Our teaching and quality laboratories hold samples at set temperatures, both in flasks and in jackets on other instruments. We want one bench-top refrigerated and heated circulating bath to do both jobs.

1. Volume is 2,000 a year. Aim for a made cost, tested and packed, of no more than $1,000.
2. It works from -20 to 200 °C with water, glycol mix or silicone oil. It holds at least 6 L to the rim with everything in place. A smaller charge of oil is acceptable.
3. A 1-litre conical flask, 131 mm across, goes straight down into the liquid.
4. It heats 6 L of water from 20 to 80 °C within 30 minutes, and removes at least 180 W with the bath at 20 °C.
5. It runs from one 115 V, 60 Hz socket and never draws more than 15 A. It takes our detachable cords with IEC 60320 C19 connectors.
6. It circulates the liquid through outside jackets. Ports are 1/4 NPT female; our hoses have a 6.4 mm bore. We need 8 L/min at an open port and 0.15 bar against a closed one.
7. It fits a bench space 240 mm wide, 500 mm deep and 630 mm high, handles and fittings included, hoses excluded.
8. It weighs no more than 27 kg empty. Two people can carry it filled.
9. It stays upright on a 10° slope, as IEC 61010-1 asks.
10. Low liquid and overheating each cut the heater without relying on software. After overheating it stays off until someone resets it by hand.
11. Users empty it and clean its dust filter where it stands, without tipping or moving it.

## Design

**What the brief adds up to**

Warming 6 L of water by 60 K takes 6 × 4,186 × 60 = 1.5 MJ, or 840 W over 30 minutes before losses. I choose 1,100 W. The currents then add up to 9.6 A for the heater, 3 A for compressor and fan and 1 A for the pump: 13.6 A. A 1,300 W heater would take 11.3 A and bring the total to 15.3 A, over the limit.

Filled with 6 L the bath weighs 295 N, so each of two handles carries about 148 N. Silicone oil grows by about 0.1% per kelvin, so 5 L at 20 °C becomes 5.9 L at 200 °C. That sets the oil charge, but only without a flask: a 1-litre flask would raise the hot oil to the rim. The charge with a flask has to be worked out.

**Tank above, cooling plant below**

The insulated tank is 194 mm wide and 318 mm long. A compressor of this power is about 144 × 170 mm. Side by side they need 338 mm of a 240 mm width. End to end, with 82 mm for condenser and fan, they need 544 mm of a 500 mm depth. So the tank goes on top and the plant underneath, which also puts the 7.5 kg compressor low.

The controls and everything that dips into the liquid, except the cooling coil, are carried by one stainless head plate at the rear of the deck. Heater, pump, probe and float lift out together through a 128 × 88 mm well. The front of the deck keeps a 140 × 133 mm opening for the flask.

**A tank for hot oil**

The tank is 304 stainless, 0.91 mm thick and 160 × 284 × 165 mm inside: 7.3 L gross, about 7 L with the immersed parts in it. A folded box would have 0.66 m of corner seam to weld and leak-test on each of 2,000 tanks a year. Deep drawing leaves none, and asks for 32 mm corners and holes pierced afterwards.

Foam alone would meet the wall at 200 °C, and PIR foam bears about 150 °C. So 10 mm of glass felt lies inside 6 mm of foam. With usual conductivities (0.06 and 0.03 W/m K), 10 W/m² K off the foam's surface and 40 °C in the cabinet, the joint between them sits near 143 °C. The foam's top edge, though, touches the tank's hot flange, which the sum leaves out; felt must part them there. The gaskets are FKM sponge, since silicone rubber swells in silicone oil. Steel rings stop their squeeze at 1.5 mm from 2 mm.

**Cooling with the heater as trim**

Thermoelectric modules at a coefficient of 0.5 would take 400 W to move 200 W, and do worse when cold. A 1/6 hp hermetic compressor takes 200 W. R134a boils at -26 °C at atmospheric pressure, which leaves 6 K for a -20 °C bath before the coil runs below it. A capillary of 0.8 mm bore meters the refrigerant; it is cheaper than a valve and has nothing to adjust. The compressor runs steadily when cooling and the heater trims the surplus. That wastes power but avoids frequent restarts.

A compressor takes several times its running current to start, and heater and pump would leave it only 4.4 A. So the controller keeps the heater off during each start, and the compressor is bought with a locked-rotor current of at most 12 A. With 0.25 A for the fan and 1 A for the pump that makes 13.3 A, or 14.6 A with the mains 10% high.

The condenser rejects about 400 W. Its 41 aluminium fins have 0.68 m² of surface, so at 30 W/m² K they run about 20 K above the air. At 16 bar the 9.5 × 0.7 mm copper tube sees 1.6 × 9.5 / 1.4 = 11 MPa.

The heater is an 8 mm tube with 1.3 m heated: 1,100 W over 327 cm² is 3.4 W/cm², low enough for oil.

**A pump without a seal**

A pump outside the tank would need a shaft seal for 200 °C oil. Instead, a shaded-pole motor stands 40 mm above the head plate and drives a long shaft into the liquid. A PTFE bush steadies the shaft just above the impeller. Mostly vapour reaches the hole in the plate, and a loose PTFE washer covers it; a rim on the coupling throws off liquid that creeps up the shaft.

At about 3,000 rpm the 52 mm impeller's rim moves at 8.2 m/s. Half the density times speed squared is 0.33 bar, and simple vanes should deliver about half of that. A 7 mm side hole stirs the flask space through a gap in the cooling coil.

A spanner on a port could apply 40 N m. In the 9.5 × 0.7 mm pump tube that would mean 504 MPa of shear. A 12.7 mm neck with a 2.1 mm wall, welded to a bracket on the plate, shields the tube. It sees 124 MPa, about where annealed 304 starts to yield, so 40 N m is its limit. That leaves no margin, so the port needs flats for a second spanner.

Rubber hoses and plastic couplings would serve only from 0 to 80 °C, and hot oil could burst them. So the hoses are of braided stainless steel, welded to steel fittings, at more cost. Round them lie 10 mm of silicone foam, whose surface sits near 73 °C with oil at 200 °C inside and 25 °C in the room. Steel barbs for your own hoses come loose in the box and aren't in the model; those hoses must stay within their own temperature limits.

**Stopping the heater without software**

A float switch and a capillary thermostat lie in series in the safety relay's coil circuit, so either one opens it. The thermostat's bulb lies against the heater's turns, and its contact latches until the red button is pressed. The float's lower stop is 39 mm above the top of the heated turns.

**Service from front and rear**

The foam filter stands upright before the condenser on a 0.5 mm PET frame. Pulled by its tab, the frame bends and slides out along the bench under the front wall. A rigid frame would need a door there. The drain runs to a ball valve at the rear. Two lock nuts clamp the valve to the panel, so knocks don't reach the tank floor.

Each handle bar is 9 mm high and 7 mm thick. With 148 N at mid-span over 121 mm the stress is 48 MPa, modest for 6063-T6; IEC 61010-1's fourfold load, spread over 70 mm, gives about 137 MPa, still below yield. The bar stands 35 mm clear of the panel: 15 mm would be tight for gloves, and there is depth to spare. A 150 × 60 mm steel plate behind each spreads the load over the 1.2 mm panel.

**Processes for 2,000 a year**

The cost aim rules out a press tool for every panel. The slotted panels are turret-punched and folded, since one slot repeats many times. Base, chassis, deck, head plate and impeller are laser-cut, and folded where they need it. These ask for one thickness per part, corner reliefs and clinched threads. The round pump casing is spun. Tubes are CNC-bent with straights between bends. Only the bezel and knob, with their bosses and draft, earn injection moulds.

Compressor, fan, motor, heater, thermostat, switches, valve and fittings are bought.

**Order of assembly**

1. Condenser, fan, compressor and filter go on the base; the wrapper and feet follow.
2. Tank, coil and deck are joined, insulated and lowered in.
3. With the left side and rear open, the circuit is brazed, leak-tested and charged. Rear panel, drain valve and side panel close the cabinet.
4. The head is built on its plate. The motor is tightened after the rest of the pump, where the shaft runs free.
5. The head drops onto four studs and joins the cabinet wiring at one plug. Cover, hoses and lid follow.

**Check against the brief**

1. Cost: not costed; making, testing and packing must be priced. Folded sheet, the capillary and the bought motor and compressor serve it.
2. Capacity: met, about 7 L to the rim. Both ends of the temperature range: to be tested.
3. Flask: not met. The opening leaves 2 mm on the short side and lies 1.5 mm clear of the control panel's lower edge; 3 mm further back, that edge would overhang it and leave only 0.5 mm. But the flask must come in from the front, below the knob. The knob must move to the panel's right end, where the round flask passes it; room on the board behind it has to be worked out, and the fit tested.
4. Heating: 23 minutes for the water alone; to be tested with metal and losses. Cooling: about 200 W estimated; to be tested, with the charge trimmed on the first unit.
5. Current: 13.6 A when running (nearly 15 A with the mains 10% high, so the heater mustn't exceed its rated power), and 13.3 A at starts with the heater off and the compressor at its limit of 12 A; the starting surge, and the running current at the highest mains voltage, are to be tested. The inlet is a C20.
6. Port thread: met. Flow and pressure: about 9 L/min and 0.17 bar estimated; to be tested.
7. Size: met, 214 mm over the screw heads, 478 mm over the handles, 565 mm high.
8. Mass: met, 24 kg. Carrying: the handle bars are strong enough; the panels behind them are to be tested at the fourfold load, with the load pulling nearly 39 mm out from them.
9. Slope: met. With feet at ±88 mm, the centre of mass would have to be 499 mm up to tip.
10. Cut-outs: both switches are wired in series; the power board's circuit must still show that they cut the heater without software. Trip points to be tested.
11. Filter: met in layout; its pull is to be tested. Drain: met only if you can reach behind the bath where it stands; please tell me, as otherwise the valve must move to the front.

Weak spots, all but the last still open:
- The barbs for your own hoses have a 4.8 mm bore. There 8 L/min would need 0.27 bar, so flow through those hoses will be well below the open-port figure. The steel hoses have a 6.4 mm bore, where 8 L/min needs 0.09 bar before friction and the couplings' shut-offs, so their flow will fall below it too. You must say whether your jackets need more; if so, the pump has to grow.
- The ports, the hoses' screwed fittings and the steel couplings are bare and get nearly as hot as the oil. They need guards, and mustn't be touched or parted until they have cooled. The mains cord leaves the head above them and must be kept off them by a clip, which the head lacks.
- There is no overflow, so the oil limit depends on the user. Hot oil could run over the rim: the tank needs an overflow above the 6 L level, piped to a metal catch vessel, which needs a place outside the bath's bench space. The pipe's way out past the coil's tails has to be worked out, and the vessel's place agreed with you.
- Five litres of cold oil lift the float only about 7 of its 8 mm. The switching point needs checking.
- When a fitting is screwed into the drain valve, the valve must be held with a second spanner.

The model that follows has neither the overflow nor the moved knob yet. Both hold up its release: the overflow because people could be hurt, the knob because your brief needs the flask to go straight down. The other open points must be settled first too.

design.py (build123d, millimetres) builds the pieces and their assembly, and ends with product, the parts list, where each made piece names the folder of its shop programs. Its other words: bodies: what moves as one, the first standing still; joins: how the copies of a body hold; joints: a tree, each at 0 in the pose drawn; after: joints that move first; holds_by: the pair that keeps a setting, or hand, or load; loose: taken away before the rest moves; flexible: thin and springy; stops: copies that meet at the end of a range; followers: pushed along until they touch; springs: their two ends; order: each copy with the way it comes from, and how far; show: about six seconds of the product at work; along: threaded on before the wire is fixed; in_place: wound, tied or threaded where it sits; carries: the load of its use; yearly: how many are made in a year; spec: the ratings, loads, sizes and flows of such a product; harnesses: wires and cables with their ends, holds and runs, cut to length; fills: oil, gas, sand, potting or vacuum in a vessel, not drawn. Part 1 of 4:

FILE: design.py
import math

from build123d import *


# Sheet gauges; every bend has an inner radius of one thickness
THIN, T, HEAVY, PLATE_T, PAN_T, BOARD_T = 0.91, 1.21, 1.52, 2.66, 0.46, 1.6
PLAY, SKIRT_PLAY = 0.2, 0.3  # between panels that slide together, and between the deck's skirt and the coated walls
CLINCH = {3: (4.2, 6.3, 1.5), 4: (5.4, 7.9, 2), 6: (8.7, 11, 4)}  # self-clinching nuts: hole, body, height
GASKET_T, GASKET_GAP, STOP_D = 2, 1.5, 9  # sponge, free and clamped down onto stop rings
RING_T, WASHER_T, SEAL_T, STUD_FLANGE = 0.8, 0.5, 1, 1  # ring terminals, toothed washers, PTFE washers, weld studs

# Cabinet
FOOT_D, FOOT_H = 20, 12
DECK_W, DECK_L, DECK_Z, SKIRT_H = 208, 400, 420, 19
CAB_X, CAB_Y, CAB_TOP = DECK_W / 2 - T - SKIRT_PLAY, DECK_L / 2 - T - 2, DECK_Z - 2 * T
BASE_Z, WALL_Z, LEDGE_W, LAP = FOOT_H, FOOT_H - T, 27, 16
BASE_X, BASE_Y, BASE_RIM = CAB_X - 2 * T - PLAY, CAB_Y - T, 16
FRONT_STUD, FRONT_LUG = (-87, 46), (18, 44)  # holds the front wall's free corner to the base
FEET = [(x, y) for x in (-88, 88) for y in (-178, 178)]
LEDGE_SCREWS = [(x, y) for x in (-88, 88) for y in (-110, 110)]
DECK_SCREW_Z, DECK_SCREW_YS = 409.5, (-121, 121)
REAR_Z0, REAR_Z1, REAR_SCREW_XS, REAR_SCREW_Z = 28, 417, (-70, 70), 36
LOUVRE_L, LOUVRE_W, LOUVRE_RISE = 43, 9, 25
LOUVRES = [(48.5 * i, 223 - 12.8 * k) for i in (-1, 0, 1) for k in range(16)]  # middle of each root
SLOT_L, SLOT_W, SLOT_PITCH, SLOT_Y = 63, 4.8, 76.5, 45
SLOTS = [(s * SLOT_PITCH / 2, 230.5 - 27 * group - 7.8 * k) for s in (-1, 1) for group in range(7) for k in range(3)]
HANDLE_L, HANDLE_OUT, HANDLE_H, HANDLE_BAR, HANDLE_LEG, HANDLE_R, HANDLE_Z = 132, 42, 9, 7, 11, 6, 354.5
HANDLE_XS, HANDLE_THREAD, EDGE_BREAK = (-(HANDLE_L - HANDLE_LEG) / 2, (HANDLE_L - HANDLE_LEG) / 2), 11, 0.5
BACKING_L, BACKING_H = 150, 60  # spreads a handle's moment over the panel

# Bath
LID_W, LID_L, LID_Y, OPENING_W, OPENING_L, OPENING_R = 160, 153, -103, 140, 133, 16
TANK_W, TANK_L, TANK_H, TANK_R, TANK_Y, TANK_FOOT_R, TANK_RIM_R = 160, 284, 165, 32, -30, 12, 4
FLANGE_W, FLANGE_L, FLANGE_R = 200, 316, 30
TANK_Z = DECK_Z - T - GASKET_GAP
TANK_STUDS = [(x, TANK_Y + y) for x in (-92.5, 92.5) for y in (-120, -40, 40, 120)]
LINER_T, JACKET_T = 10, 6  # glass fibre on the hot wall, foam round it
DRAIN_AT, DRAIN_Z, DRAIN_BORE, BOSS_D, BOSS_L, ELBOW_L, FITTING_HEX = (55, 85), 220, 8, 19, 17, 20, 17
VALVE_Y, VALVE_ENDS, BALL_D, SCREWED_IN = 209, (-22, 18), 14, 9  # inlet and outlet, from the ball
BULKHEAD_D, BULKHEAD_PITCH, BULKHEAD_L, VALVE_NUT = 20.96, 1.814, 17, (27, 5)  # G1/2; two lock nuts clamp the valve to the rear panel
VALVE_SLOT = (25, 21.5)  # upright; it allows for a turn more or less of the taper threads
NIPPLE_Y = DRAIN_AT[1] + ELBOW_L - SCREWED_IN
NIPPLE_L = VALVE_Y + VALVE_ENDS[0] + SCREWED_IN - NIPPLE_Y
WELL_W, WELL_L, WELL_Y, WELL_LIP = 128, 88, 44, 10  # the deck's opening under the head

# Refrigeration circuit
BIG_D, BIG_WALL, TUBE_D, TUBE_WALL, TUBE_R = 9.5, 0.7, 8, 0.6, 16  # the small tube is brazed into the big one
FIN_T, FIN_PITCH, FIN_COUNT, FIN_DEEP, FIN_HOLE, ROWS, ROW_PITCH = 0.2, 3.2, 41, 44, 9.47, 8, 25.4
FINS_W, CONDENSER_Y, CONDENSER_Z = (FIN_COUNT - 1) * FIN_PITCH + FIN_T, -158, 122
ROW_ZS = [CONDENSER_Z + ROW_PITCH * (k - (ROWS - 1) / 2) for k in range(ROWS)]
SHROUD_W, SHROUD_Y, SHROUD_DEEP, SHROUD_Z = 133, -113, 78, BASE_Z + HEAVY
SHROUD_H, SHROUD_SCREWS = 2 * (CONDENSER_Z - SHROUD_Z), [(-45, -150), (45, -150)]
FILTER_W, FILTER_ZS, FILTER_T, FRAME_T, FRAME_R, FRAME_RIM = 129, (19, 215.5), 6, 0.5, 11, 7
FILTER_Y, FILTER_SLOT = CONDENSER_Y - (FIN_DEEP + FRAME_T) / 2, 134
PULL_W, PULL_Z, PULL_OUT = 30, 6, 10  # the filter's clear tab, under the front wall
RAMP_Y, RAMP_L, FRAME_NOSE, SHROUD_LIP, SHROUD_SEAL = -178.5, 8.5, 8.7, 6, 10
FAN_S, FAN_T, FAN_BORE, FAN_HUB, FAN_PITCH = 120, 38, 115, 64, 105
FAN_HOLES = [(x * FAN_PITCH / 2, y * FAN_PITCH / 2) for x in (-1, 1) for y in (-1, 1)]
POT_W, POT_L, POT_Y, POT_Z, POT_H, MOUNT_H = 144, 170, 45, 30, 165, 22
MOUNTS = [(x, POT_Y + y) for x in (-50.8, 50.8) for y in (-82.5, 82.5)]
SOCKET_X, SOCKET_DEEP, LINE_X, LINE_R = -70, 8, -94.5, ROW_PITCH / 2
HAIRPIN_X, HAIRPIN_LAP = -SHROUD_W / 2 - 14, 6  # the torch stays clear of shroud and fins
DISCHARGE_Y, DISCHARGE_Z, SUCTION_Y, SUCTION_Z = -15, 150, 176, 175
DRIER_D, DRIER_L, MAST_X, MAST_Y, MAST_W, MAST_TOP = 19, 90, HEAVY - BASE_X, 130, 24, 164  # drier and capillary are tied to a mast of the base
DRIER_AT, TIE_W, TIE_T, SLEEVE_T = (MAST_X + DRIER_D / 2, 70, 52), 3.6, 1, 6
TAIL_X, TAIL_Y, TAIL_Z, COIL_X, COIL_YS, COIL_DROP_Y, COIL_TOP, COIL_PITCH, COIL_TURNS = 14, 150, 398, 70, (-20, 103), 93, 354, 12, 4
COIL_GATE, STAY_D, STAY_Y, STAY_ZS = 24, 6, 10, (278, 360)  # the turns stand so much further apart where the pump's jet passes
FEED_Y = TAIL_Y + 14
SLEEVE_Y = TANK_Y + TANK_L / 2 + THIN + LINER_T + JACKET_T
REDUCER_L, CAPILLARY_D, CAPILLARY_WALL, CAPILLARY_R = 20, 2, 0.6, 10  # 0.8 bore, for R134a and 200 W of cooling at 20 C
LOOP_R, LOOP_L, LOOP_Z, LOOP_PITCH, LOOP_TURNS = 40, 86, 115, 2.6, 9.5
PIPE_X = HAIRPIN_X + HAIRPIN_LAP
HAIRPIN = [(HAIRPIN_X, 0, 0), (81, 0, 0), (81, 0, ROW_PITCH), (HAIRPIN_X, 0, ROW_PITCH)]
RETURN_BEND = [(PIPE_X, 0, 0), (LINE_X, 0, 0), (LINE_X, 0, ROW_PITCH), (PIPE_X, 0, ROW_PITCH)]
DISCHARGE = [(SOCKET_X + SOCKET_DEEP, DISCHARGE_Y, DISCHARGE_Z), (LINE_X, DISCHARGE_Y, DISCHARGE_Z), (LINE_X, DISCHARGE_Y, 90), (LINE_X, -70, 90),
             (LINE_X, -70, ROW_ZS[-1]), (LINE_X, CONDENSER_Y, ROW_ZS[-1]), (PIPE_X, CONDENSER_Y, ROW_ZS[-1])]
LIQUID = [(PIPE_X, CONDENSER_Y, ROW_ZS[0]), (LINE_X, CONDENSER_Y, ROW_ZS[0]), (LINE_X, -60, ROW_ZS[0]),
          (DRIER_AT[0], 20, DRIER_AT[2]), (DRIER_AT[0], DRIER_AT[1] + SOCKET_DEEP, DRIER_AT[2])]
SHAKE_X, SHAKE_ZS = -75, (265, 205)  # this loop yields as the compressor rocks
SHAKE_LOOP = [(x, SUCTION_Y, z) for z, xs in zip(SHAKE_ZS, ((TAIL_X, SHAKE_X), (SHAKE_X, TAIL_X))) for x in xs]
SUCTION = [(TAIL_X, TAIL_Y - 10, TAIL_Z), (TAIL_X, SUCTION_Y, TAIL_Z), *SHAKE_LOOP, (TAIL_X, SUCTION_Y, SUCTION_Z - 10)]
COIL_CORNERS = [(COIL_X, COIL_YS[1]), (COIL_X, COIL_YS[0]), (-COIL_X, COIL_YS[0]), (-COIL_X, COIL_YS[1])] * COIL_TURNS
EVAPORATOR = [(TAIL_X, TAIL_Y, TAIL_Z), (TAIL_X, COIL_DROP_Y, TAIL_Z),
              *[(x, y, COIL_TOP - k * COIL_PITCH / 4 - COIL_GATE * (k >= 2 * COIL_TURNS))
                for k, (x, y) in enumerate([(TAIL_X, COIL_DROP_Y), *COIL_CORNERS, (-TAIL_X, COIL_DROP_Y)])],
              (-TAIL_X, COIL_DROP_Y, TAIL_Z), (-TAIL_X, FEED_Y, TAIL_Z)]
LOOP_X, RISE_Y = MAST_X + LOOP_PITCH / 2, SUCTION_Y + BIG_D / 2 + SLEEVE_T + CAPILLARY_D / 2
LOOPS = [(LOOP_X + (k + 1) // 2 * LOOP_PITCH / 2, MAST_Y + (-1, -1, 1, 1)[k % 4] * LOOP_L / 2, LOOP_Z + (-1, 1, 1, -1)[k % 4] * LOOP_R)
         for k in range(round(4 * LOOP_TURNS))]
CAPILLARY = [(DRIER_AT[0], DRIER_AT[1] + DRIER_L - 15, DRIER_AT[2]), (DRIER_AT[0], 180, DRIER_AT[2]), (LOOP_X, 180, LOOPS[0][2]), *LOOPS,
             (LOOPS[-1][0], RISE_Y, LOOPS[-1][2]), (SHAKE_X, RISE_Y, 290), (-TAIL_X, RISE_Y, 350), (-TAIL_X, RISE_Y, TAIL_Z),
             (-TAIL_X, FEED_Y + 2, TAIL_Z)]
CAPILLARY_RADII = [*[CAPILLARY_R] * 2, *[LOOP_R] * len(LOOPS), *[CAPILLARY_R] * 4]
MAST_TIES = [(DRIER_AT[2], DRIER_D), *[(LOOP_Z + s * LOOP_R, CAPILLARY_D) for s in (-1, 1)]]  # height, and what each goes round

# Head
PLATE_W, PLATE_Y0, PLATE_Y1, PLATE_Z = 180, -13, 167, DECK_Z + GASKET_GAP
PLATE_TOP = PLATE_Z + PLATE_T
HEAD_STUDS = [(x, y) for x in (-82, 82) for y in (0, 153)]
RISER_W, RISER_L, RISER_Y, SPACER_H = 148, 172, 73, 20
RISER_STUDS = [(x, y) for x in (-64, 64) for y in (-3, 115)]
FLOOR_Z = PLATE_TOP + SPACER_H + HEAVY
FLOOR_TOP = FLOOR_Z + T
WINDOW_AT, WINDOW, CABLE_AT, GLAND_D, GLAND_ROOM, BUSHING_D = (-5, 47), (118, 84), (58, 141), 16, 24, 20
HEAD_W, HEAD_Y0, HEAD_Y1, HEAD_TOP, LEAN = 176, -22, 168, 564.5, 4
CHASSIS_W, BACK_Y, COVER_Z = HEAD_W - 2 * (THIN + PLAY), HEAD_Y1 - THIN, FLOOR_Z - THIN - PLAY
VENT, VENT_PITCH, VENT_COUNT, VENT_Y, VENT_ZS = (12.7, 3.2), (16.2, 6.4), (9, 5), 82, (471, 545.5)
TAB_Y, TAB_W, TAB_L, RELIEF = -6.5, 7, 10, 1.5
COVER_SCREWS = [(x, z) for x in (-79.5, 79.5) for z in (474, 538)]
INLET_AT, INLET_CUT, BREAKER_AT, BREAKER_CUT = (58, 492), (32, 25), (58, 532), (22, 28.5)  # in the head's back, above all that is wet
POWER_W, POWER_H, POWER_AT, STANDOFF_H = 124, 96, (-20, 506), 8
POWER_HOLES = [(x * (POWER_W / 2 - 4), y * (POWER_H / 2 - 4)) for x in (-1, 1) for y in (-1, 1)]
POWER = Plane((POWER_AT[0], BACK_Y - STANDOFF_H, POWER_AT[1]), (1, 0, 0), (0, -1, 0))
SINK_AT, SINK_L, SINK_H, SINK_BASE, SINK_LIFT = (-38.5, 7), 56, 45, 6, 8  # on the power board, its fins upright: about 3.5 K/W
SINK_FINS, SINK_FIN_T, SINK_PITCH = 6, 1.5, 8.1
SINK_SCREWS = [(-2 * SINK_PITCH, 2), (2 * SINK_PITCH, 2), (-2 * SINK_PITCH, 23.5)]
TRIAC_PITCH, TRIAC_ROW, TRIAC_TAB, TRIAC_HOLE_Y = 5.45, -3.7, 1.5, -23  # it lies under the sink, its leads bent down to the board

# Control panel, in the plane of the chassis's leaning front
PANEL = Plane((0, HEAD_Y0, FLOOR_Z), (1, 0, 0), (0, -math.cos(math.radians(LEAN)), math.sin(math.radians(LEAN))))
BEZEL_H, BEZEL_V, BEZEL_DEEP, BEZEL_WALL, BEZEL_R, DRAFT = 109, 64.5, 14, 2.5, 4, 1
OVERLAY_W, OVERLAY_H, OVERLAY_T = 165, 99, 0.4
SCREEN_AT, SCREEN, LCD = (-28, 82), (56, 30), (64, 40, 6.3)
PANE_T, PANE_LAP = 0.5, 4  # the clear pane is bonded under the overlay all round
KNOB_AT, KNOB_D, KNOB_H, KNOB_WALL, FLUTES, KNOB_GAP = (32, 82), 27, 20, 2, 12, 1.3
HUB_Z, HUB_DEEP = 9.7, 6.5
KEYS, KEY_S, KEY_H, KEY_R = [(u, 48.5) for u in (6, 30, 65)], 16.5, 0.4, 3.5  # embossed in the unbroken film
KEY_ROOM, SWITCH_H, KEY_TRAVEL = 19.5, 9, 0.3
LAMPS, LAMP_D = [(65, 86), (65, 77)], 4  # heating and cooling; they shine through the film
DIAL_AT, DIAL_D, DIAL_TURN, RESET_AT, RESET_D = (-57, 48.5), 8, 270, (-48.5, 48.5), 4.5
TICKS, TICK_R, TICK_L, TICK_W, TICK_DEEP = 7, 7, 2.4, 0.8, 0.1
STAT_SCREWS = [(DIAL_AT[0], DIAL_AT[1] + v) for v in (-14, 14)]
BEZEL_BOSSES = [(u, v) for u in (-78, 78) for v in (19, 109)]
LOGIC_W, LOGIC_BOSSES = 5, [(18, 35), (50, 64), (-67, 82), (16, 100)]  # the board's face stands LOGIC_W before the chassis
LOGIC_OUTLINE = [(-72, 59), (-8, 59), (-8, 30), (76, 30), (76, 104.5), (-72, 104.5)]

# What clicks inside the bought breaker, thermostat and encoder
PLUNGER_D, PLUNGER_L, PLUNGER_TIP, PLUNGER_CONE, PLUNGER_LIFT, GUIDE_PLAY = 3, 7, 0.6, 30, 1, 0.1  # the rocker's plungers and the latch's bolt
ROCKER_TILT, PIVOT_D, PIVOT_L, STEM, POLE_XS = 8, 2, 20.8, (16, 5, 12), (-5.5, 5.5)
BLADE_L, BLADE_W, BLADE_T, BLADE_RISE, BLADE_SLOPE, BLADE_Z = 8, 4, 0.6, 1, 20, -15.5
PLUNGER_REACH = (-(BLADE_Z + BLADE_T / 2 + BLADE_RISE) * math.cos(math.radians(BLADE_SLOPE)) - BLADE_T / 2
                 - PLUNGER_TIP) / math.cos(math.radians(BLADE_SLOPE + ROCKER_TILT))
RESET_TRAVEL, RESET_GUIDE = 1.5, 8
CAM_D, CAM_CREST, CAM_RAMP, CAM_STROKE = 6.5, 9.5, 35, 1.3  # the collar on the button, whose ramp pushes the latch's bolt back
CAM_END = CAM_CREST + (CAM_D - RESET_D) / 2 / math.tan(math.radians(CAM_RAMP))
BOLT_R = CAM_D / 2 - CAM_STROKE * math.tan(math.radians(CAM_RAMP)) + PLUNGER_TIP / math.cos(math.radians(CAM_RAMP))
DETENTS, STAR_D, STAR_ZS, NOTCH_DEEP, DETENT_D, DETENT_ANGLES = 20, 7, (3, 5.8), 0.2, 1.5, (48, 228)
DETENT_R = (STAR_D + DETENT_D) / 2 - NOTCH_DEEP
KNOB_PUSH, PIP_D, DOME_D, DOME_T, DOME_RISE, DOME_Z = 0.5, 1, 8.5, 0.08, 0.3, 1.2
PLUNGER_SPRING, DETENT_SPRING = (0.35, PLUNGER_D, 10, 9.5), (0.2, DETENT_D, 6, 3.5)  # wire, outside, active coils, free length
FITTED, SHEAR_MODULUS = {"Rocker spring": 7, "Latch spring": 7, "Reset spring": 8, "Detent spring": 2.5}, 81500
DETENT_SEAT = math.sqrt(DETENT_SPRING[0] * (DETENT_D - DETENT_SPRING[0]))  # from a ball's centre to the end coil that it sits in

# Pump and what hangs beside it
PUMP_AT, PUMP_Z, PUMP_D, CASING_D, CASING_H, EYE_D = (18, 45), 326, 84, 58, 14, 20
JET_D, WASH_D, WASH_HOLES = 7, 3.5, [(-17, -17), (-17, 17)]  # one jet stirs the working space, two sweep the heater
POSTS = [(36 * math.cos(math.radians(a)), 36 * math.sin(math.radians(a))) for a in (75, 195, 315)]
POST_D, POST_L, POST_THREAD = 8, PLATE_Z - PUMP_Z - PLATE_T, 9
IMPELLER_D, IMPELLER_Z, VANE_H, VANE_OFFSET = 52, PUMP_Z - 3.5, 9, 7
SHAFT_D, SHAFT_PLAY, SPIGOT_D, SPIGOT_L = 5, 0.03, 3.5, 2
BUSH_D, BUSH_L, BUSH_FLANGE, BUSH_RIM, BUSH_BORE = 10, 13, 14, 8, 5.07  # the shaft runs in the flange, which is free to grow with heat
BUSH_RELIEF, BUSH_RELIEF_L = 5.5, 6  # where the cover keeps the PTFE from growing
GROOVE_D, GROOVE_W, GROOVE_Z = 9.6, 1.1, 2.8  # for a circlip DIN 471 10 x 1
COUPLING_D, COUPLING_L, SLINGER_D, SLINGER_T, SET_SCREW_ZS, COUPLING_Z = 13, 21, 22, 1.5, (6, 16), PLATE_TOP + 2
SHAFT_L = COUPLING_Z + COUPLING_L / 2 - IMPELLER_Z
MOTOR_SPACER, MOTOR_STUDS, MOTOR_STUD_L, MOTOR_STACK = 40, [(0, -24), (0, 24)], 25, 40
MOTOR_HOLE = 5.5  # the motor shifts 0.75 each way, and is tightened once the shaft runs free in its bush
MOTOR_Z = PLATE_TOP + MOTOR_SPACER
HEATER_LEGS, HEATER_D, PROBE_AT, FLOAT_AT, BULB_AT, BULB_D = [(-53, 14), (-53, 44)], 8, (-20, 76), (-28, 17), (-32, 47), 5
HEATER_THREAD, HEATER_THREAD_L, HEATER_TOP, HEATER_PITCH, HEATER_TURNS = 12, 12, 302, 10.4, 4  # 1.3 m heated: 3.4 W/cm2, for oil
HEATER_XS, HEATER_YS = (BULB_AT[0] - (BULB_D + HEATER_D) / 2, 57), (7, 81)  # the safety bulb lies against the turns
HEATER_CORNERS = [(HEATER_XS[i], HEATER_YS[k]) for i, k in ((1, 0), (1, 1), (0, 1), (0, 0))] * HEATER_TURNS
HEATER_LOOPS = [HEATER_LEGS[0], *HEATER_CORNERS[:-2], (HEATER_LEGS[1][0], HEATER_YS[1]), HEATER_LEGS[1]]
HEATER = [(*HEATER_LEGS[0], PLATE_Z), *[(x, y, HEATER_TOP - k * HEATER_PITCH / 4) for k, (x, y) in enumerate(HEATER_LOOPS)], (*HEATER_LEGS[1], PLATE_Z)]
FLOAT_Z, FLOAT_TRAVEL = 345, 8

# Outside loop; the ports are 1/4 NPT female, their taper drawn parallel
PORT_X, PORT_Y, PORT_D, PORT_L, PORT_R, PORT_SOCKET, NPT_D, NPT_PITCH, NPT_L, NPT_CORE = 40, 178, 17, 24, 14, 6, 13.7, 1.411, 11, 11.1
PORT_Z, NECK_D, NECK_WALL, NECK_L = PLATE_TOP + 13, 12.7, 2.1, 36  # the neck is welded to the bracket, and bears 40 Nm from a spanner
NECK_Y = PORT_Y + PORT_SOCKET - NECK_L
RETURN_Y, BRACKET_Y, BRACKET_W = 76, 154.5, 100
PRESSURE = [(PORT_X, PUMP_AT[1], PUMP_Z), (PORT_X, PUMP_AT[1], PORT_Z), (PORT_X, NECK_Y + PORT_SOCKET, PORT_Z)]
RETURN = [(-PORT_X, RETURN_Y, 335), (-PORT_X, RETURN_Y, PORT_Z), (-PORT_X, NECK_Y + PORT_SOCKET, PORT_Z)]
HOSE_Y, HOSE_D, HOSE_BORE, HOSE_STRAIGHT, HOSE_R, HOSE_DROOP = 216, 12, 6.4, 17, 115, 22
HOSE_COVER_T = 10  # foam round the steel hoses
NOSE_D, NOSE_PLAY, O_RING_D, O_RING_CORD = 11.8, 0.1, 9.5, 1.5  # the ring is squeezed by a fifth

# Cable tie mounts: on the right wall (y, z), on the base and on the chassis's floor (x, y)
WALL_TIES, BASE_TIES, FLOOR_TIE, TIE_H = [(155, 355), (155, 245), (155, 135)], [(82, 30), (82, -55)], (72, 45), 4.5

# Earth studs: the stud, its place on the sheet, the way it points, its ring terminals; the riser's comes up through the chassis
EARTH_AT, HEAD_EARTH_AT, RISER_EARTH_AT = (62, 165), (72, 92), (-8, 102)
EARTHS = {"base": ("Earth stud-1", (*EARTH_AT, SHROUD_Z), "+z", 1), "chassis": ("Earth stud-2", (*HEAD_EARTH_AT, FLOOR_TOP), "+z", 2),
          "riser": ("Earth stud-3", (*RISER_EARTH_AT, FLOOR_TOP), "+z", 1), "wall": ("Earth weld stud-1", (CAB_X - T, 172, 360), "-x", 1),
          "deck": ("Earth weld stud-2", (62, 174, DECK_Z - T), "-z", 2), "plate": ("Earth weld stud-3", (-2, 82, PLATE_TOP), "+z", 1)}

UP, DOWN = (Align.CENTER, Align.CENTER, Align.MIN), (Align.CENTER, Align.CENTER, Align.MAX)
CUT = Mode.SUBTRACT


# ---------------------------------------------------------------- shared features
def facing(x, y, z, way):
    """A place whose z points along way."""
    turn = {"+x": (0, 90, 0), "-x": (0, -90, 0), "+y": (-90, 0, 0), "-y": (90, 0, 0), "+z": (0, 0, 0), "-z": (180, 0, 0)}
    return Location((x, y, z), turn[way])


def earth_seat(where, rings):
    """The face over so many ring terminals on an earth stud; on a weld stud they lie on its flange."""
    stud, at, way, _ = EARTHS[where]
    return facing(*at, way) * Pos(0, 0, STUD_FLANGE * ("weld" in stud) + rings * RING_T)


def about(centre, points):
    return [(centre[0] + x, centre[1] + y) for x, y in points]


def bent(plane, middle, t, length, radius=None):
    """Sheet t thick, bent along the line middle, and length long from the plane."""
    with BuildPart() as sheet:
        with BuildSketch(plane):
            with BuildLine():
                FilletPolyline(*middle, radius=radius or 1.5 * t)
            trace(line_width=t)
        extrude(amount=length, dir=plane.z_dir)
    return sheet.part


def channel(w, length, h, t):
    """A floor on z = 0 with two walls that run along y."""
    a = (w - t) / 2
    return bent(Plane.XZ.offset(-length / 2), [(-a, h), (-a, t / 2), (a, t / 2), (a, h)], t, length)


def tray(w, length, h, t, corner=None):
    """A floor on z = 0 with four walls, which end at corner from each corner, or else nearly meet."""
    with BuildPart() as pan:
        for a, b, turn in ((w, length, 0), (length, w, 90)):
            with Locations(Rot(0, 0, turn)):
                add(channel(a, b - 2 * (corner or 2 * t), h, t))
                if not corner:
                    with Locations((-(a - t) / 2, 0, h), ((a - t) / 2, 0, h)):
                        Box(t, b - 2 * t - PLAY, h - 2.5 * t, align=DOWN)
    return pan.part


def holes(places, d, depth):
    with Locations(*places):
        Cylinder(d / 2, 2 * depth, mode=CUT)


def tube(points, d, wall, radius):
    """Tube, or rod if wall is 0, bent at each of the points."""
    with BuildPart() as pipe:
        with BuildLine() as path:
            FilletPolyline(*points, radius=radius)
        with BuildSketch(Plane(points[0], z_dir=Vector(points[1]) - Vector(points[0]))):
            Circle(d / 2)
            if wall:
                Circle(d / 2 - wall, mode=CUT)
        sweep(path=path.wire())
    return pipe.part


def turned(*outline):
    """The outline (radius, z), revolved about z."""
    with BuildPart() as part:
        with BuildSketch(Plane.XZ):
            Polygon(*outline, align=None)
        revolve(axis=Axis.Z)
    return part.part


def sleeve(d, bore, length):
    return turned((bore / 2, 0), (d / 2, 0), (d / 2, length), (bore / 2, length))


def make_spring(name, sizes=PLUNGER_SPRING):
    wire, d, *_ = sizes
    return sleeve(d, d - 2 * wire, FITTED[name])


def make_plunger():
    """The centre of its round tip is the origin; its spring bears on z = PLUNGER_L."""
    r, c, s = PLUNGER_D / 2, math.cos(math.radians(PLUNGER_CONE)), math.sin(math.radians(PLUNGER_CONE))
    with BuildPart() as plunger:
        with BuildSketch(Plane.XZ):
            with BuildLine():
                tip = CenterArc((0, 0), PLUNGER_TIP, -90, 90 - PLUNGER_CONE)
                Polyline(tip @ 1, (r, (r * c - PLUNGER_TIP) / s), (r, PLUNGER_L), (0, PLUNGER_L), tip @ 0)
            make_face()
        revolve(axis=Axis.Z)
    return plunger.part


def hexagon(flats, z, h):
    with BuildPart() as prism:
        with BuildSketch(Plane.XY.offset(z)):
            RegularPolygon(flats / 2, 6, major_radius=False)
        extrude(amount=h)
    return prism.part


# ---------------------------------------------------------------- cabinet
def make_base():
    flat, middle, mast = BASE_X - 2 * HEAVY, HEAVY / 2, MAST_X - HEAVY / 2
    with BuildPart() as base:
        add(channel(2 * BASE_X, 2 * BASE_Y - 10, BASE_RIM, HEAVY))
        add(bent(Plane.YZ.offset(1 - flat), [(0, middle), (BASE_Y - middle, middle), (BASE_Y - middle, 33)], HEAVY, 2 * flat - 2))
        lug = [(0, middle), (middle - BASE_Y, middle), (middle - BASE_Y, FRONT_LUG[1])]
        add(bent(Plane.YZ.offset(FRONT_STUD[0] - FRONT_LUG[0] / 2 + 1), lug, HEAVY, FRONT_LUG[0] - 2))
        with Locations((0, -BASE_Y, 0)):
            Box(FILTER_SLOT, 2 * (BASE_Y + RAMP_Y + 3), 10, mode=CUT)
        ramp = [(RAMP_Y + 5, middle), (RAMP_Y, middle), (RAMP_Y - RAMP_L, middle - RAMP_L)]  # carries the filter, and turns it upward as it is pushed in
        add(bent(Plane.YZ.offset(RELIEF - FILTER_SLOT / 2), ramp, HEAVY, FILTER_SLOT - 2 * RELIEF))
        with Locations((mast, MAST_Y, BASE_RIM)):
            Box(HEAVY, MAST_W, MAST_TOP - BASE_Z - BASE_RIM, align=UP)
        with Locations(*[(mast, MAST_Y, z - BASE_Z + s * (d / 2 + 0.8)) for z, d in MAST_TIES for s in (-1, 1)]):
            Box(2 * HEAVY, TIE_W + 1, 1.6, mode=CUT)
        for places, d in ((FEET, CLINCH[6][0]), (LEDGE_SCREWS, CLINCH[4][0]), (MOUNTS, 6.6), (SHROUD_SCREWS, 4.5), ([EARTH_AT], 4)):
            holes(places, d, HEAVY)
        holes([facing(x, BASE_Y, REAR_SCREW_Z - BASE_Z, "-y") for x in REAR_SCREW_XS], CLINCH[4][0], HEAVY)
        holes([facing(FRONT_STUD[0], -BASE_Y, FRONT_STUD[1] - BASE_Z, "+y")], 5.8, HEAVY)
    return base.part


def cabinet_side(s):
    """The left (s = -1) or right wall, with the ledge that reaches under the base."""
    a, end = s * (CAB_X - T / 2), FEET[-1][1] - FOOT_D / 2 - 2  # the ledge passes between the feet
    with BuildPart() as side:
        with Locations((a, T, WALL_Z)):
            Box(T, 2 * (CAB_Y - T), CAB_TOP - WALL_Z, align=UP)
            with Locations((0, -T)):
                Box(2 * T, 2 * (end + RELIEF), 2 * T, align=UP, mode=CUT)
        add(bent(Plane.XZ.offset(-end), [(a, WALL_Z + 5), (a, WALL_Z + T / 2), (s * (CAB_X - LEDGE_W), WALL_Z + T / 2)], T, 2 * end))
        with BuildSketch(Plane.YZ):
            with Locations(*about((SLOT_Y, 0), SLOTS)):
                SlotOverall(SLOT_L, SLOT_W)
        extrude(amount=s * DECK_W, mode=CUT)
        holes([facing(a, y, DECK_SCREW_Z, "+x") for y in DECK_SCREW_YS], CLINCH[4][0], T)
        holes([(x, y, WALL_Z) for x, y in LEDGE_SCREWS], 4.5, 2 * T)
    return side.part


def make_side_panel():  # four screws free it for service; apart from the wrapper, since a U so deep would strike the brake's ram
    return cabinet_side(-1)


def make_wrapper():
    a, b = CAB_X - T / 2, CAB_Y - T / 2
    with BuildPart() as wrapper:
        add(bent(Plane.XY.offset(WALL_Z), [(T - a, LAP - CAB_Y), (T - a, -b), (a, -b), (a, LAP - CAB_Y)], T, CAB_TOP - WALL_Z))
        with Locations((CAB_X, -CAB_Y, WALL_Z)):
            Box(4 * T, 4 * T, 2 * T, align=UP, mode=CUT)  # the brake's punch clears the ledge
        add(cabinet_side(1))
        with Locations(*[(x, -b, z) for x, z in LOUVRES]):
            Box(LOUVRE_L, 2 * T, LOUVRE_W, align=UP, mode=CUT)
        with Locations(*[(x, -b, z) for x, z in LOUVRES]):
            add(make_louvre())
        holes([facing(x, -b, HANDLE_Z, "+y") for x in HANDLE_XS], 5.5, T)
    return wrapper.part


def make_louvre():
    """A blade that is cut on three sides and leans inward."""
    c, s = math.cos(math.radians(LOUVRE_RISE)), math.sin(math.radians(LOUVRE_RISE))
    with BuildPart() as blade:
        with BuildSketch(Plane.YZ):
            Polygon((-T / 2, 0), (T / 2, 0), (LOUVRE_W * s + T / 2 * c, LOUVRE_W * c - T / 2 * s),
                    (LOUVRE_W * s - T / 2 * c, LOUVRE_W * c + T / 2 * s), (-T / 2, 0.25), align=None)
        extrude(amount=LOUVRE_L / 2, both=True)
    return blade.part


def make_rear_panel():
    a, b = CAB_X - 1.5 * T - PLAY, CAB_Y - T / 2
    with BuildPart() as panel:
        add(bent(Plane.XY.offset(REAR_Z0), [(-a, CAB_Y - 15), (-a, b), (a, b), (a, CAB_Y - 15)], T, REAR_Z1 - REAR_Z0))
        with BuildSketch(Plane.XZ.offset(-b)):
            with Locations(*[(x, z) for x, z in SLOTS if z + SLOT_W < DRAIN_Z - VALVE_NUT[0] / 2]):
                SlotOverall(SLOT_L, SLOT_W)
            with Locations((DRAIN_AT[0], DRAIN_Z)):
                SlotOverall(*VALVE_SLOT, rotation=90)
        extrude(amount=T, both=True, mode=CUT)
        for xs, z, d in ((HANDLE_XS, HANDLE_Z, 5.5), (REAR_SCREW_XS, REAR_SCREW_Z, 4.5), (REAR_SCREW_XS, DECK_SCREW_Z, CLINCH[4][0])):
            holes([facing(x, b, z, "+y") for x in xs], d, T)
    return panel.part


def make_handle():
    """It stands on y = 0 and reaches toward +y."""
    with BuildPart() as handle:
        with BuildSketch() as outline:
            Rectangle(HANDLE_L, HANDLE_OUT, align=(Align.CENTER, Align.MIN))
            fillet(outline.vertices().group_by(Axis.Y)[-1], HANDLE_R)
            RectangleRounded(HANDLE_L - 2 * HANDLE_LEG, 2 * (HANDLE_OUT - HANDLE_BAR), HANDLE_R, mode=CUT)
        extrude(amount=HANDLE_H / 2, both=True)
        chamfer(handle.edges().group_by(Axis.Z)[0] + handle.edges().group_by(Axis.Z)[-1], EDGE_BREAK)
        holes([facing(x, 0, 0, "+y") for x in HANDLE_XS], 5, HANDLE_THREAD)
        holes([facing(x, 0, 0, "+y") for x in HANDLE_XS], 4.2, HANDLE_THREAD + 3)
    return handle.part


def make_handle_backing():
    with BuildPart() as backing:
        with BuildSketch():
            RectangleRounded(BACKING_L, BACKING_H, 4)
        extrude(amount=HEAVY)
        holes([(x, 0) for x in HANDLE_XS], 5.5, HEAVY)
    return backing.part


# ---------------------------------------------------------------- bath
def make_deck():
    """Its top face is z = 0."""
    well_front = WELL_Y - WELL_L / 2
    with BuildPart() as deck:
        add(tray(DECK_W, DECK_L, SKIRT_H, T), rotation=(180, 0, 0))
        with BuildSketch():
            with Locations((0, LID_Y)):
                RectangleRounded(OPENING_W, OPENING_L, OPENING_R)
            with Locations((0, WELL_Y - 1.5 * T)):
                Rectangle(WELL_W, WELL_L + 3 * T)
        extrude(amount=-T, mode=CUT)
        lip = [(well_front - 4 * T, -T / 2), (well_front - T / 2, -T / 2), (well_front - T / 2, -WELL_LIP)]  # stiffens the bridge
        add(bent(Plane.YZ.offset(RELIEF - WELL_W / 2), lip, T, WELL_W - 2 * RELIEF))
        holes(HEAD_STUDS, 4, 2 * T)
        holes([CABLE_AT], GLAND_D + 0.2, 2 * T)
        holes([facing(0, y, DECK_SCREW_Z - DECK_Z, "+x") for y in DECK_SCREW_YS], 4.5, DECK_W)
        holes([facing(x, CAB_Y, DECK_SCREW_Z - DECK_Z, "+y") for x in REAR_SCREW_XS], 4.5, 5)
    return deck.part


def tank_body(more):
    """The tank's room from z = 0 down, more larger all round."""
    with BuildPart() as body:
        with BuildSketch():
            with Locations((0, TANK_Y)):
                RectangleRounded(TANK_W + 2 * more, TANK_L + 2 * more, TANK_R + more)
        extrude(amount=-TANK_H - more)
        fillet(body.edges().group_by(Axis.Z)[0], TANK_FOOT_R + more)
    return body.part


def tank_form(more, lid):
    """The tank's inner face (more = 0) or outer face, hanging from a block of that size."""
    with BuildPart() as form:
        add(tank_body(more))
        with Locations((0, TANK_Y, -more)):
            Box(*lid, align=UP)
        rim = [e for e in form.edges().filter_by_position(Axis.Z, -more - 0.01, -more + 0.01)
               if abs(e.center().X) < lid[0] / 2 - 1 and abs(e.center().Y - TANK_Y) < lid[1] / 2 - 1]
        fillet(rim, TANK_RIM_R + THIN - more)
    return form.part


def make_tank():
    block = (FLANGE_W + 20, FLANGE_L + 20, 10)
    with BuildPart() as tank:
        add(tank_form(THIN, block))
        add(tank_form(0, block), mode=CUT)
        with BuildSketch():
            with Locations((0, TANK_Y)):
                RectangleRounded(FLANGE_W, FLANGE_L, FLANGE_R)
        extrude(amount=-2 * TANK_H, mode=Mode.INTERSECT)
        holes(TANK_STUDS, 4.5, 2)
        holes([(*DRAIN_AT, -TANK_H)], NPT_CORE, 2)
        holes([facing(x, TANK_Y + TANK_L / 2, TAIL_Z - TANK_Z, "+y") for x in (-TAIL_X, TAIL_X)], TUBE_D + 0.2, 2)
    return tank.part


def make_tank_gasket():
    with BuildPart() as gasket:
        with BuildSketch():
            with Locations((0, TANK_Y)):
                RectangleRounded(FLANGE_W + 1, FLANGE_L, FLANGE_R - 8)
                RectangleRounded(TANK_W + 8, TANK_L + 8, TANK_R + 4, mode=CUT)
        extrude(amount=GASKET_T / 2, both=True)
        holes(TANK_STUDS, STOP_D + 0.2, GASKET_T)
    return gasket.part


def jacket_cuts():
    """What passes through the insulation: the coil's tails, the flange's nuts and the drain."""
    with BuildPart() as cuts:
        with BuildSketch(Plane.XZ):
            with Locations((-TAIL_X, 0), (TAIL_X, 0)):
                SlotCenterToCenter(2 * (TANK_Z - TAIL_Z), TUBE_D + 2, rotation=90)
        extrude(amount=-SLEEVE_Y - 5)
        with Locations(*TANK_STUDS):
            Box(22, 12, 16)
        with Locations((*DRAIN_AT, 0)):
            Cylinder(BOSS_D / 2 + 1, TANK_H + BOSS_L + 5, align=DOWN)
    return cuts.part


def wrap(inner, t, top):
    """A layer t thick, inner from the tank's room, up to top under the flange."""
    with BuildPart() as layer:
        add(tank_body(inner + t))
        add(tank_body(inner), mode=CUT)
        split(bisect_by=Plane.XY.offset(-top), keep=Keep.BOTTOM)
        add(jacket_cuts(), mode=CUT)
    return layer.part


def make_liner():
    return wrap(THIN, LINER_T, THIN + TANK_RIM_R)


def make_jacket():
    return wrap(THIN + LINER_T, JACKET_T, THIN)


def make_drain_boss():
    return turned((NPT_CORE / 2, 0), (BOSS_D / 2, 0), (BOSS_D / 2, -BOSS_L), (NPT_D / 2, -BOSS_L), (NPT_D / 2, NPT_L - BOSS_L), (NPT_CORE / 2, NPT_L - BOSS_L))


def make_drain_elbow():
    """Its male thread points up, its socket toward +y."""
    high = TANK_Z - TANK_H - THIN - BOSS_L + SCREWED_IN - DRAIN_Z
    with BuildPart() as elbow:
        with Locations(facing(0, -FITTING_HEX / 2, 0, "+y")):
            Box(FITTING_HEX, FITTING_HEX, ELBOW_L + FITTING_HEX / 2, align=UP)
        Cylinder(NPT_D / 2, high, align=UP)
        holes([facing(0, ELBOW_L, 0, "+y")], NPT_D, NPT_L)
        holes([facing(0, ELBOW_L, 0, "+y")], DRAIN_BORE, ELBOW_L + DRAIN_BORE / 2 + 0.5)
        Cylinder(DRAIN_BORE / 2 - 0.1, high, align=UP, mode=CUT)
    return elbow.part


def make_valve_body():
    """Its bore lies along z, its stem along -y."""
    with BuildPart() as body:
        add(hexagon(FITTING_HEX, VALVE_ENDS[0], VALVE_ENDS[1] - VALVE_ENDS[0]))
        with Locations((0, 0, VALVE_ENDS[0])):
            Cylinder(BULKHEAD_D / 2, BULKHEAD_L, align=UP)
        with Locations(facing(0, 0, 0, "-y")):
            Cylinder(4.5, 12, align=UP)
            Cylinder(2.52, 12, align=UP, mode=CUT)
        Sphere(BALL_D / 2 + 0.02, mode=CUT)
        Hole(DRAIN_BORE / 2)
        holes([(0, 0, z) for z in VALVE_ENDS], NPT_D, NPT_L)
    return body.part


def make_valve_ball():
    """Shut, with its stem along z and its lever across the pipe."""
    with BuildPart() as ball:
        Sphere(BALL_D / 2)
        Cylinder(2.5, 14, align=UP)
        with BuildSketch(Plane.XY.offset(12.3)):
            with Locations((8, 0)):
                SlotOverall(26, 8)
        extrude(amount=7)
        holes([facing(0, 0, 0, "+x")], DRAIN_BORE, BALL_D)
    return ball.part


def make_lid():
    with BuildPart() as lid:
        with BuildSketch():
            RectangleRounded(LID_W, LID_L, 3)
            Circle(2.25, mode=CUT)
        extrude(amount=T)
    return lid.part


def make_lid_pan():  # its rims centre the lid in the opening
    with BuildPart() as pan:
        add(tray(OPENING_W - 4, OPENING_L - 4, 4, PAN_T, OPENING_R), rotation=(180, 0, 0))
        Hole(2.25)
    return pan.part


def make_lid_knob():
    with BuildPart() as knob:
        with BuildSketch(Plane.XZ):
            with BuildLine():
                Polyline((9.5, 10), (9.5, 8.3), (5.2, 7.5), (5.2, 3), (6.2, 2), (6.2, 0), (2, 0), (2, 8), (0, 8), (0, 13))
                RadiusArc((0, 13), (9.5, 10), 16.6)
            make_face()
        revolve(axis=Axis.Z)
    return knob.part


# ---------------------------------------------------------------- refrigeration
def make_shroud():
    """It carries the fan on z = 0, and the condenser's tubes between its long walls."""
    depth, a, mouth = SHROUD_Y - CONDENSER_Y, (SHROUD_H - T) / 2, SHROUD_DEEP - T / 2
    with BuildPart() as shroud:
        add(channel(SHROUD_W, SHROUD_H - 4 * T, SHROUD_DEEP, T))
        walls = [(-a, mouth), (-a, T / 2), (a, T / 2), (a, mouth), (SHROUD_H / 2 - SHROUD_LIP, mouth)]  # the filter's nose tucks behind the lip
        add(bent(Plane.YZ.offset(2 * T - SHROUD_W / 2), walls, T, SHROUD_W - 4 * T))
        with Locations((0, -SHROUD_H / 2, SHROUD_DEEP)):
            Box(SHROUD_W - 3 * T, 3 * T, SHROUD_DEEP - SHROUD_Y + RAMP_Y + 1, align=DOWN, mode=CUT)  # the filter passes
        holes([(0, 0)], FAN_BORE, 2 * T)
        holes([facing(0, z - CONDENSER_Z, depth, "+x") for z in ROW_ZS], BIG_D, SHROUD_W)
        holes(FAN_HOLES + [facing(x, -SHROUD_H / 2, SHROUD_Y - y, "+y") for x, y in SHROUD_SCREWS], CLINCH[4][0], T)
    return shroud.part


def make_shroud_seal():
    """A strip round the shroud's mouth, drawn as the front wall presses it (by 30%), so that the fan draws no warm air from the cabinet."""
    with BuildPart() as seal:
        with BuildSketch():
            with Locations((0, SHROUD_SEAL / 2)):
                Rectangle(SHROUD_W + 2 * SHROUD_SEAL, SHROUD_H + SHROUD_SEAL)
            Rectangle(SHROUD_W, SHROUD_H, mode=CUT)
        extrude(amount=SHROUD_SEAL)
    return seal.part


def make_fins():
    rows = [(0, z - CONDENSER_Z) for z in ROW_ZS]
    with BuildPart() as fins:
        with Locations(*[(0, 0, k * FIN_PITCH) for k in range(FIN_COUNT)]):
            Box(FIN_DEEP, ROWS * ROW_PITCH, FIN_T, align=UP)
        with Locations(*rows):
            Cylinder(FIN_HOLE / 2 + FIN_T, FINS_W, align=UP)
        holes(rows, FIN_HOLE, FINS_W)
    return fins.part


def make_hairpin():
    """Of soft annealed tube, bent over a mandrel."""
    return tube(HAIRPIN, BIG_D, BIG_WALL, ROW_PITCH / 2)


def make_return_bend():
    return tube(RETURN_BEND, TUBE_D, TUBE_WALL, ROW_PITCH / 2)


def make_discharge_tube():
    return tube(DISCHARGE, TUBE_D, TUBE_WALL, LINE_R)


def make_liquid_tube():
    return tube(LIQUID, TUBE_D, TUBE_WALL, LINE_R)


def make_suction_tube():
    return tube(SUCTION, BIG_D, BIG_WALL, 2 * BIG_D)


def make_suction_sleeve():
    return tube([(TAIL_X, SLEEVE_Y, TAIL_Z), *SUCTION[1:]], BIG_D + 2 * SLEEVE_T, SLEEVE_T + 0.1, 2 * BIG_D)


def make_pipe_sleeve(d, length):
    return sleeve(d + 2 * SLEEVE_T, d - 0.2, length)


def make_evaporator():
    return tube(EVAPORATOR, TUBE_D, TUBE_WALL, TUBE_R)


def make_coil_stay():
    """It is brazed between the coil's turns and the tank's wall."""
    with BuildPart() as stay:
        Cylinder(STAY_D / 2, STAY_ZS[1] - STAY_ZS[0], align=UP)
    return stay.part


def make_capillary():
    return tube(CAPILLARY, CAPILLARY_D, CAPILLARY_WALL, CAPILLARY_RADII)


def make_mast_tie(d, reach):
    """It goes through the mast, whose face is x = 0, and round what lies reach from there."""
    with BuildPart() as tie:
        with BuildSketch(Plane.XZ):
            for more, mode in ((TIE_T, Mode.ADD), (0, CUT)):
                with Locations((reach, 0)):
                    Circle(d / 2 + more, mode=mode)
                    Rectangle(reach + HEAVY + more, d + 2 * more, align=(Align.MAX, Align.CENTER), mode=mode)
        extrude(amount=TIE_W / 2, both=True)
    return tie.part


def make_sleeve_tie():
    d = BIG_D + 2 * SLEEVE_T + CAPILLARY_D
    return sleeve(d + 2 * TIE_T, d, TIE_W)


def make_reducer():
    """It takes the capillary into the evaporator."""
    bore, spigot = CAPILLARY_D / 2 + 0.05, TUBE_D / 2 - TUBE_WALL - 0.05
    return turned((bore, -SOCKET_DEEP), (spigot, -SOCKET_DEEP), (spigot, 0), (TUBE_D / 2, 0),
                  (TUBE_D / 2, REDUCER_L - SOCKET_DEEP), (bore, REDUCER_L - SOCKET_DEEP))

def make_air_filter():
    """Its edges brush the shroud's walls, and let no air by."""
    with BuildPart() as pad:
        with BuildSketch():
            RectangleRounded(SHROUD_W - 2 * T, FILTER_ZS[1] - FILTER_ZS[0], 3)
        extrude(amount=FILTER_T / 2, both=True)
    return pad.part


def make_filter_frame():
    """A springy film behind the pad. Pulled by its tab, it bends out under the front wall and along the bench; its nose leads it back up the ramp."""
    low, high = FILTER_ZS
    nose = high + FRAME_R * math.tan(math.radians(22.5))
    pane = (high - low - FRAME_RIM) / 3
    with BuildPart() as frame:
        middle = [(-CAB_Y - PULL_OUT - FILTER_Y, PULL_Z), (0, PULL_Z), (0, nose), (-FRAME_NOSE, nose + FRAME_NOSE)]
        add(bent(Plane.YZ.offset(-FILTER_W / 2), middle, FRAME_T, FILTER_W, FRAME_R))
        with Locations((-FILTER_W / 2, 0, low), (FILTER_W / 2, 0, low)):
            Box(FILTER_W - PULL_W, 100, low, align=DOWN, mode=CUT)
        with BuildSketch(Plane.XZ):
            with Locations((0, (low + high) / 2)):
                with GridLocations(0, pane, 1, 3):
                    RectangleRounded(FILTER_W - 2 * FRAME_RIM, pane - FRAME_RIM, 5)
        extrude(amount=FRAME_T, both=True, mode=CUT)
    return frame.part


def make_compressor():
    foot_z = SHROUD_Z + 12
    with BuildPart() as pot:
        with BuildSketch(Plane.XY.offset(POT_Z)):
            with Locations((0, POT_Y)):
                SlotOverall(POT_L, POT_W, rotation=90)
        extrude(amount=POT_H)
        fillet(pot.edges().group_by(Axis.Z)[-1], 50)
        fillet(pot.edges().group_by(Axis.Z)[0], 40)
        with BuildSketch(Plane.XY.offset(foot_z)):
            for s in (-1, 1):
                with Locations((0, POT_Y)):
                    SlotCenterPoint((0, 0), (s * MOUNTS[0][0], MOUNTS[0][1] - POT_Y), 28)
        extrude(amount=3)
        with Locations((0, POT_Y, foot_z)):
            Cylinder(28, 10, align=UP)
        holes([(x, y, foot_z) for x, y in MOUNTS], 16, 4)
        with Locations(facing(SOCKET_X, DISCHARGE_Y, DISCHARGE_Z, "+x")):
            Cylinder(BIG_D / 2, 30, align=UP)
            Cylinder(BIG_D / 2 - BIG_WALL, 12, align=UP, mode=CUT)
        add(tube([(TAIL_X, POT_Y + 70, 130), (TAIL_X, SUCTION_Y, 130), (TAIL_X, SUCTION_Y, SUCTION_Z)], TUBE_D, TUBE_WALL, TUBE_R))
        add(tube([(-25, POT_Y + 70, 130), (-25, 160, 130), (-25, 160, 190)], 6, 0, 12))  # the charging tube, sealed
        with Locations((POT_W / 2, POT_Y + 15, 100)):
            Box(40, 55, 50)  # closed cover over terminals, start relay and overload
        with Locations(facing(82, POT_Y + 42.5, 100, "+y"), facing(82, POT_Y, 75, "-z")):
            Cylinder(6, 6, align=UP)  # cord anchors for the supply and the fan
    return pot.part


def make_mount():
    return turned((4.5, 0), (12, 0), (12, 12), (8, 12), (8, 15), (10, 15), (8, MOUNT_H), (4.5, MOUNT_H))


def make_mount_bolt():
    with BuildPart() as bolt:
        add(turned((0, -10), (3, -10), (3, 0), (4.4, 0), (4.4, MOUNT_H), (9, MOUNT_H), (9, MOUNT_H + 1.5), (0, MOUNT_H + 1.5)))
        add(hexagon(10, MOUNT_H + 1.5, 4))
    return bolt.part


def make_drier():
    big, small = TUBE_D / 2 + 0.05, CAPILLARY_D / 2 + 0.05
    return turned((big, 0), (big + 0.7, 0), (big + 0.7, 10), (DRIER_D / 2, 20), (DRIER_D / 2, DRIER_L - 24), (small + 1, DRIER_L - 10),
                  (small + 1, DRIER_L), (small, DRIER_L), (small, DRIER_L - 12), (DRIER_D / 2 - 0.7, DRIER_L - 25), (DRIER_D / 2 - 0.7, 20), (big, 10))


def make_fan_frame():
    with BuildPart() as frame:
        with BuildSketch(Plane.XY, Plane.XY.offset(FAN_T - 5)):
            RectangleRounded(FAN_S, FAN_S, 6)
        extrude(amount=5)
        Cylinder(FAN_S / 2 - 0.2, FAN_T, align=UP)
        Hole(FAN_BORE / 2)
        Cylinder(FAN_HUB / 2, 5, align=UP)
        with PolarLocations(44, 3):
            Box(28, 5, 5, align=UP)
        Cylinder(4, 25, align=UP)
        holes(FAN_HOLES, 4.3, FAN_T)
        with Locations((FAN_S / 2 - 2, -4, 0), (FAN_S / 2 - 2, 4, 0)):
            Box(2.8, 0.5, 14)
    return frame.part


def make_fan_rotor():
    with BuildPart() as rotor:
        with Locations((0, 0, 5.4)):
            Cylinder(FAN_HUB / 2, FAN_T - 6, align=UP)
        with PolarLocations(42, 5):
            with Locations(Location((0, 0, 21), (40, 0, 0))):
                Box(26, 30, 1.5)
        Cylinder(4.03, 25.2, align=UP, mode=CUT)
    return rotor.part


# ---------------------------------------------------------------- head
def make_head_plate():
    with BuildPart() as plate:
        with BuildSketch():
            with Locations((0, (PLATE_Y0 + PLATE_Y1) / 2)):
                RectangleRounded(PLATE_W, PLATE_Y1 - PLATE_Y0, 2)
        extrude(amount=PLATE_T)
        for places, d in ((HEAD_STUDS + about(PUMP_AT, POSTS), 4.5), (about(PUMP_AT, MOTOR_STUDS), MOTOR_HOLE), (RISER_STUDS, 4),
                          (HEATER_LEGS, HEATER_THREAD + 0.2), ([PUMP_AT], 7),
                          ([PROBE_AT, FLOAT_AT, BULB_AT], 8.2), ([PRESSURE[0][:2], RETURN[0][:2]], BIG_D + 0.2), ([CABLE_AT], GLAND_ROOM)):
            holes(places, d, PLATE_T)
    return plate.part


def make_head_gasket():
    with BuildPart() as gasket:
        with BuildSketch():
            with Locations((0, (PLATE_Y0 + PLATE_Y1) / 2)):
                RectangleRounded(PLATE_W, PLATE_Y1 - PLATE_Y0 - 1, 2)
            with Locations((0, WELL_Y)):
                RectangleRounded(WELL_W, WELL_L, 6, mode=CUT)
        extrude(amount=GASKET_T / 2, both=True)
        holes(HEAD_STUDS, STOP_D + 0.2, GASKET_T)
        holes([CABLE_AT], GLAND_ROOM, GASKET_T)
    return gasket.part


def make_tube_bracket():  # carries both ports by their necks
    with BuildPart() as bracket:
        Box(BRACKET_W, PORT_Z - PLATE_TOP, PLATE_T, align=(Align.CENTER, Align.MIN, Align.MIN))
        holes([(x, PORT_Z - PLATE_TOP) for x in (-PORT_X, PORT_X)], NECK_D + 0.2, PLATE_T)
    return bracket.part


def floor_cuts(cable_d):
    """What passes through the riser's top and the chassis's floor."""
    with BuildPart() as cuts:
        with Locations(WINDOW_AT):
            Box(*WINDOW, 8)
        with Locations(*RISER_STUDS):
            Cylinder(2.25, 8)
        with Locations(CABLE_AT):
            Cylinder(cable_d / 2, 8)
    return cuts.part


def make_riser():
    """Its top face is z = 0."""
    with BuildPart() as riser:
        with Locations((0, RISER_Y, 0)):
            add(tray(RISER_W, RISER_L, FLOOR_Z - PLATE_TOP, HEAVY), rotation=(180, 0, 0))
        add(floor_cuts(BUSHING_D + 2), mode=CUT)
        holes([RISER_EARTH_AT], 4, 2 * HEAVY)
        with Locations(*[(x, RISER_Y + RISER_L / 2, 0) for x in (-PORT_X, PORT_X)]):
            Box(NECK_D + 1.3, 10, 60, mode=CUT)  # the ports' necks pass, and condensate runs out
    return riser.part
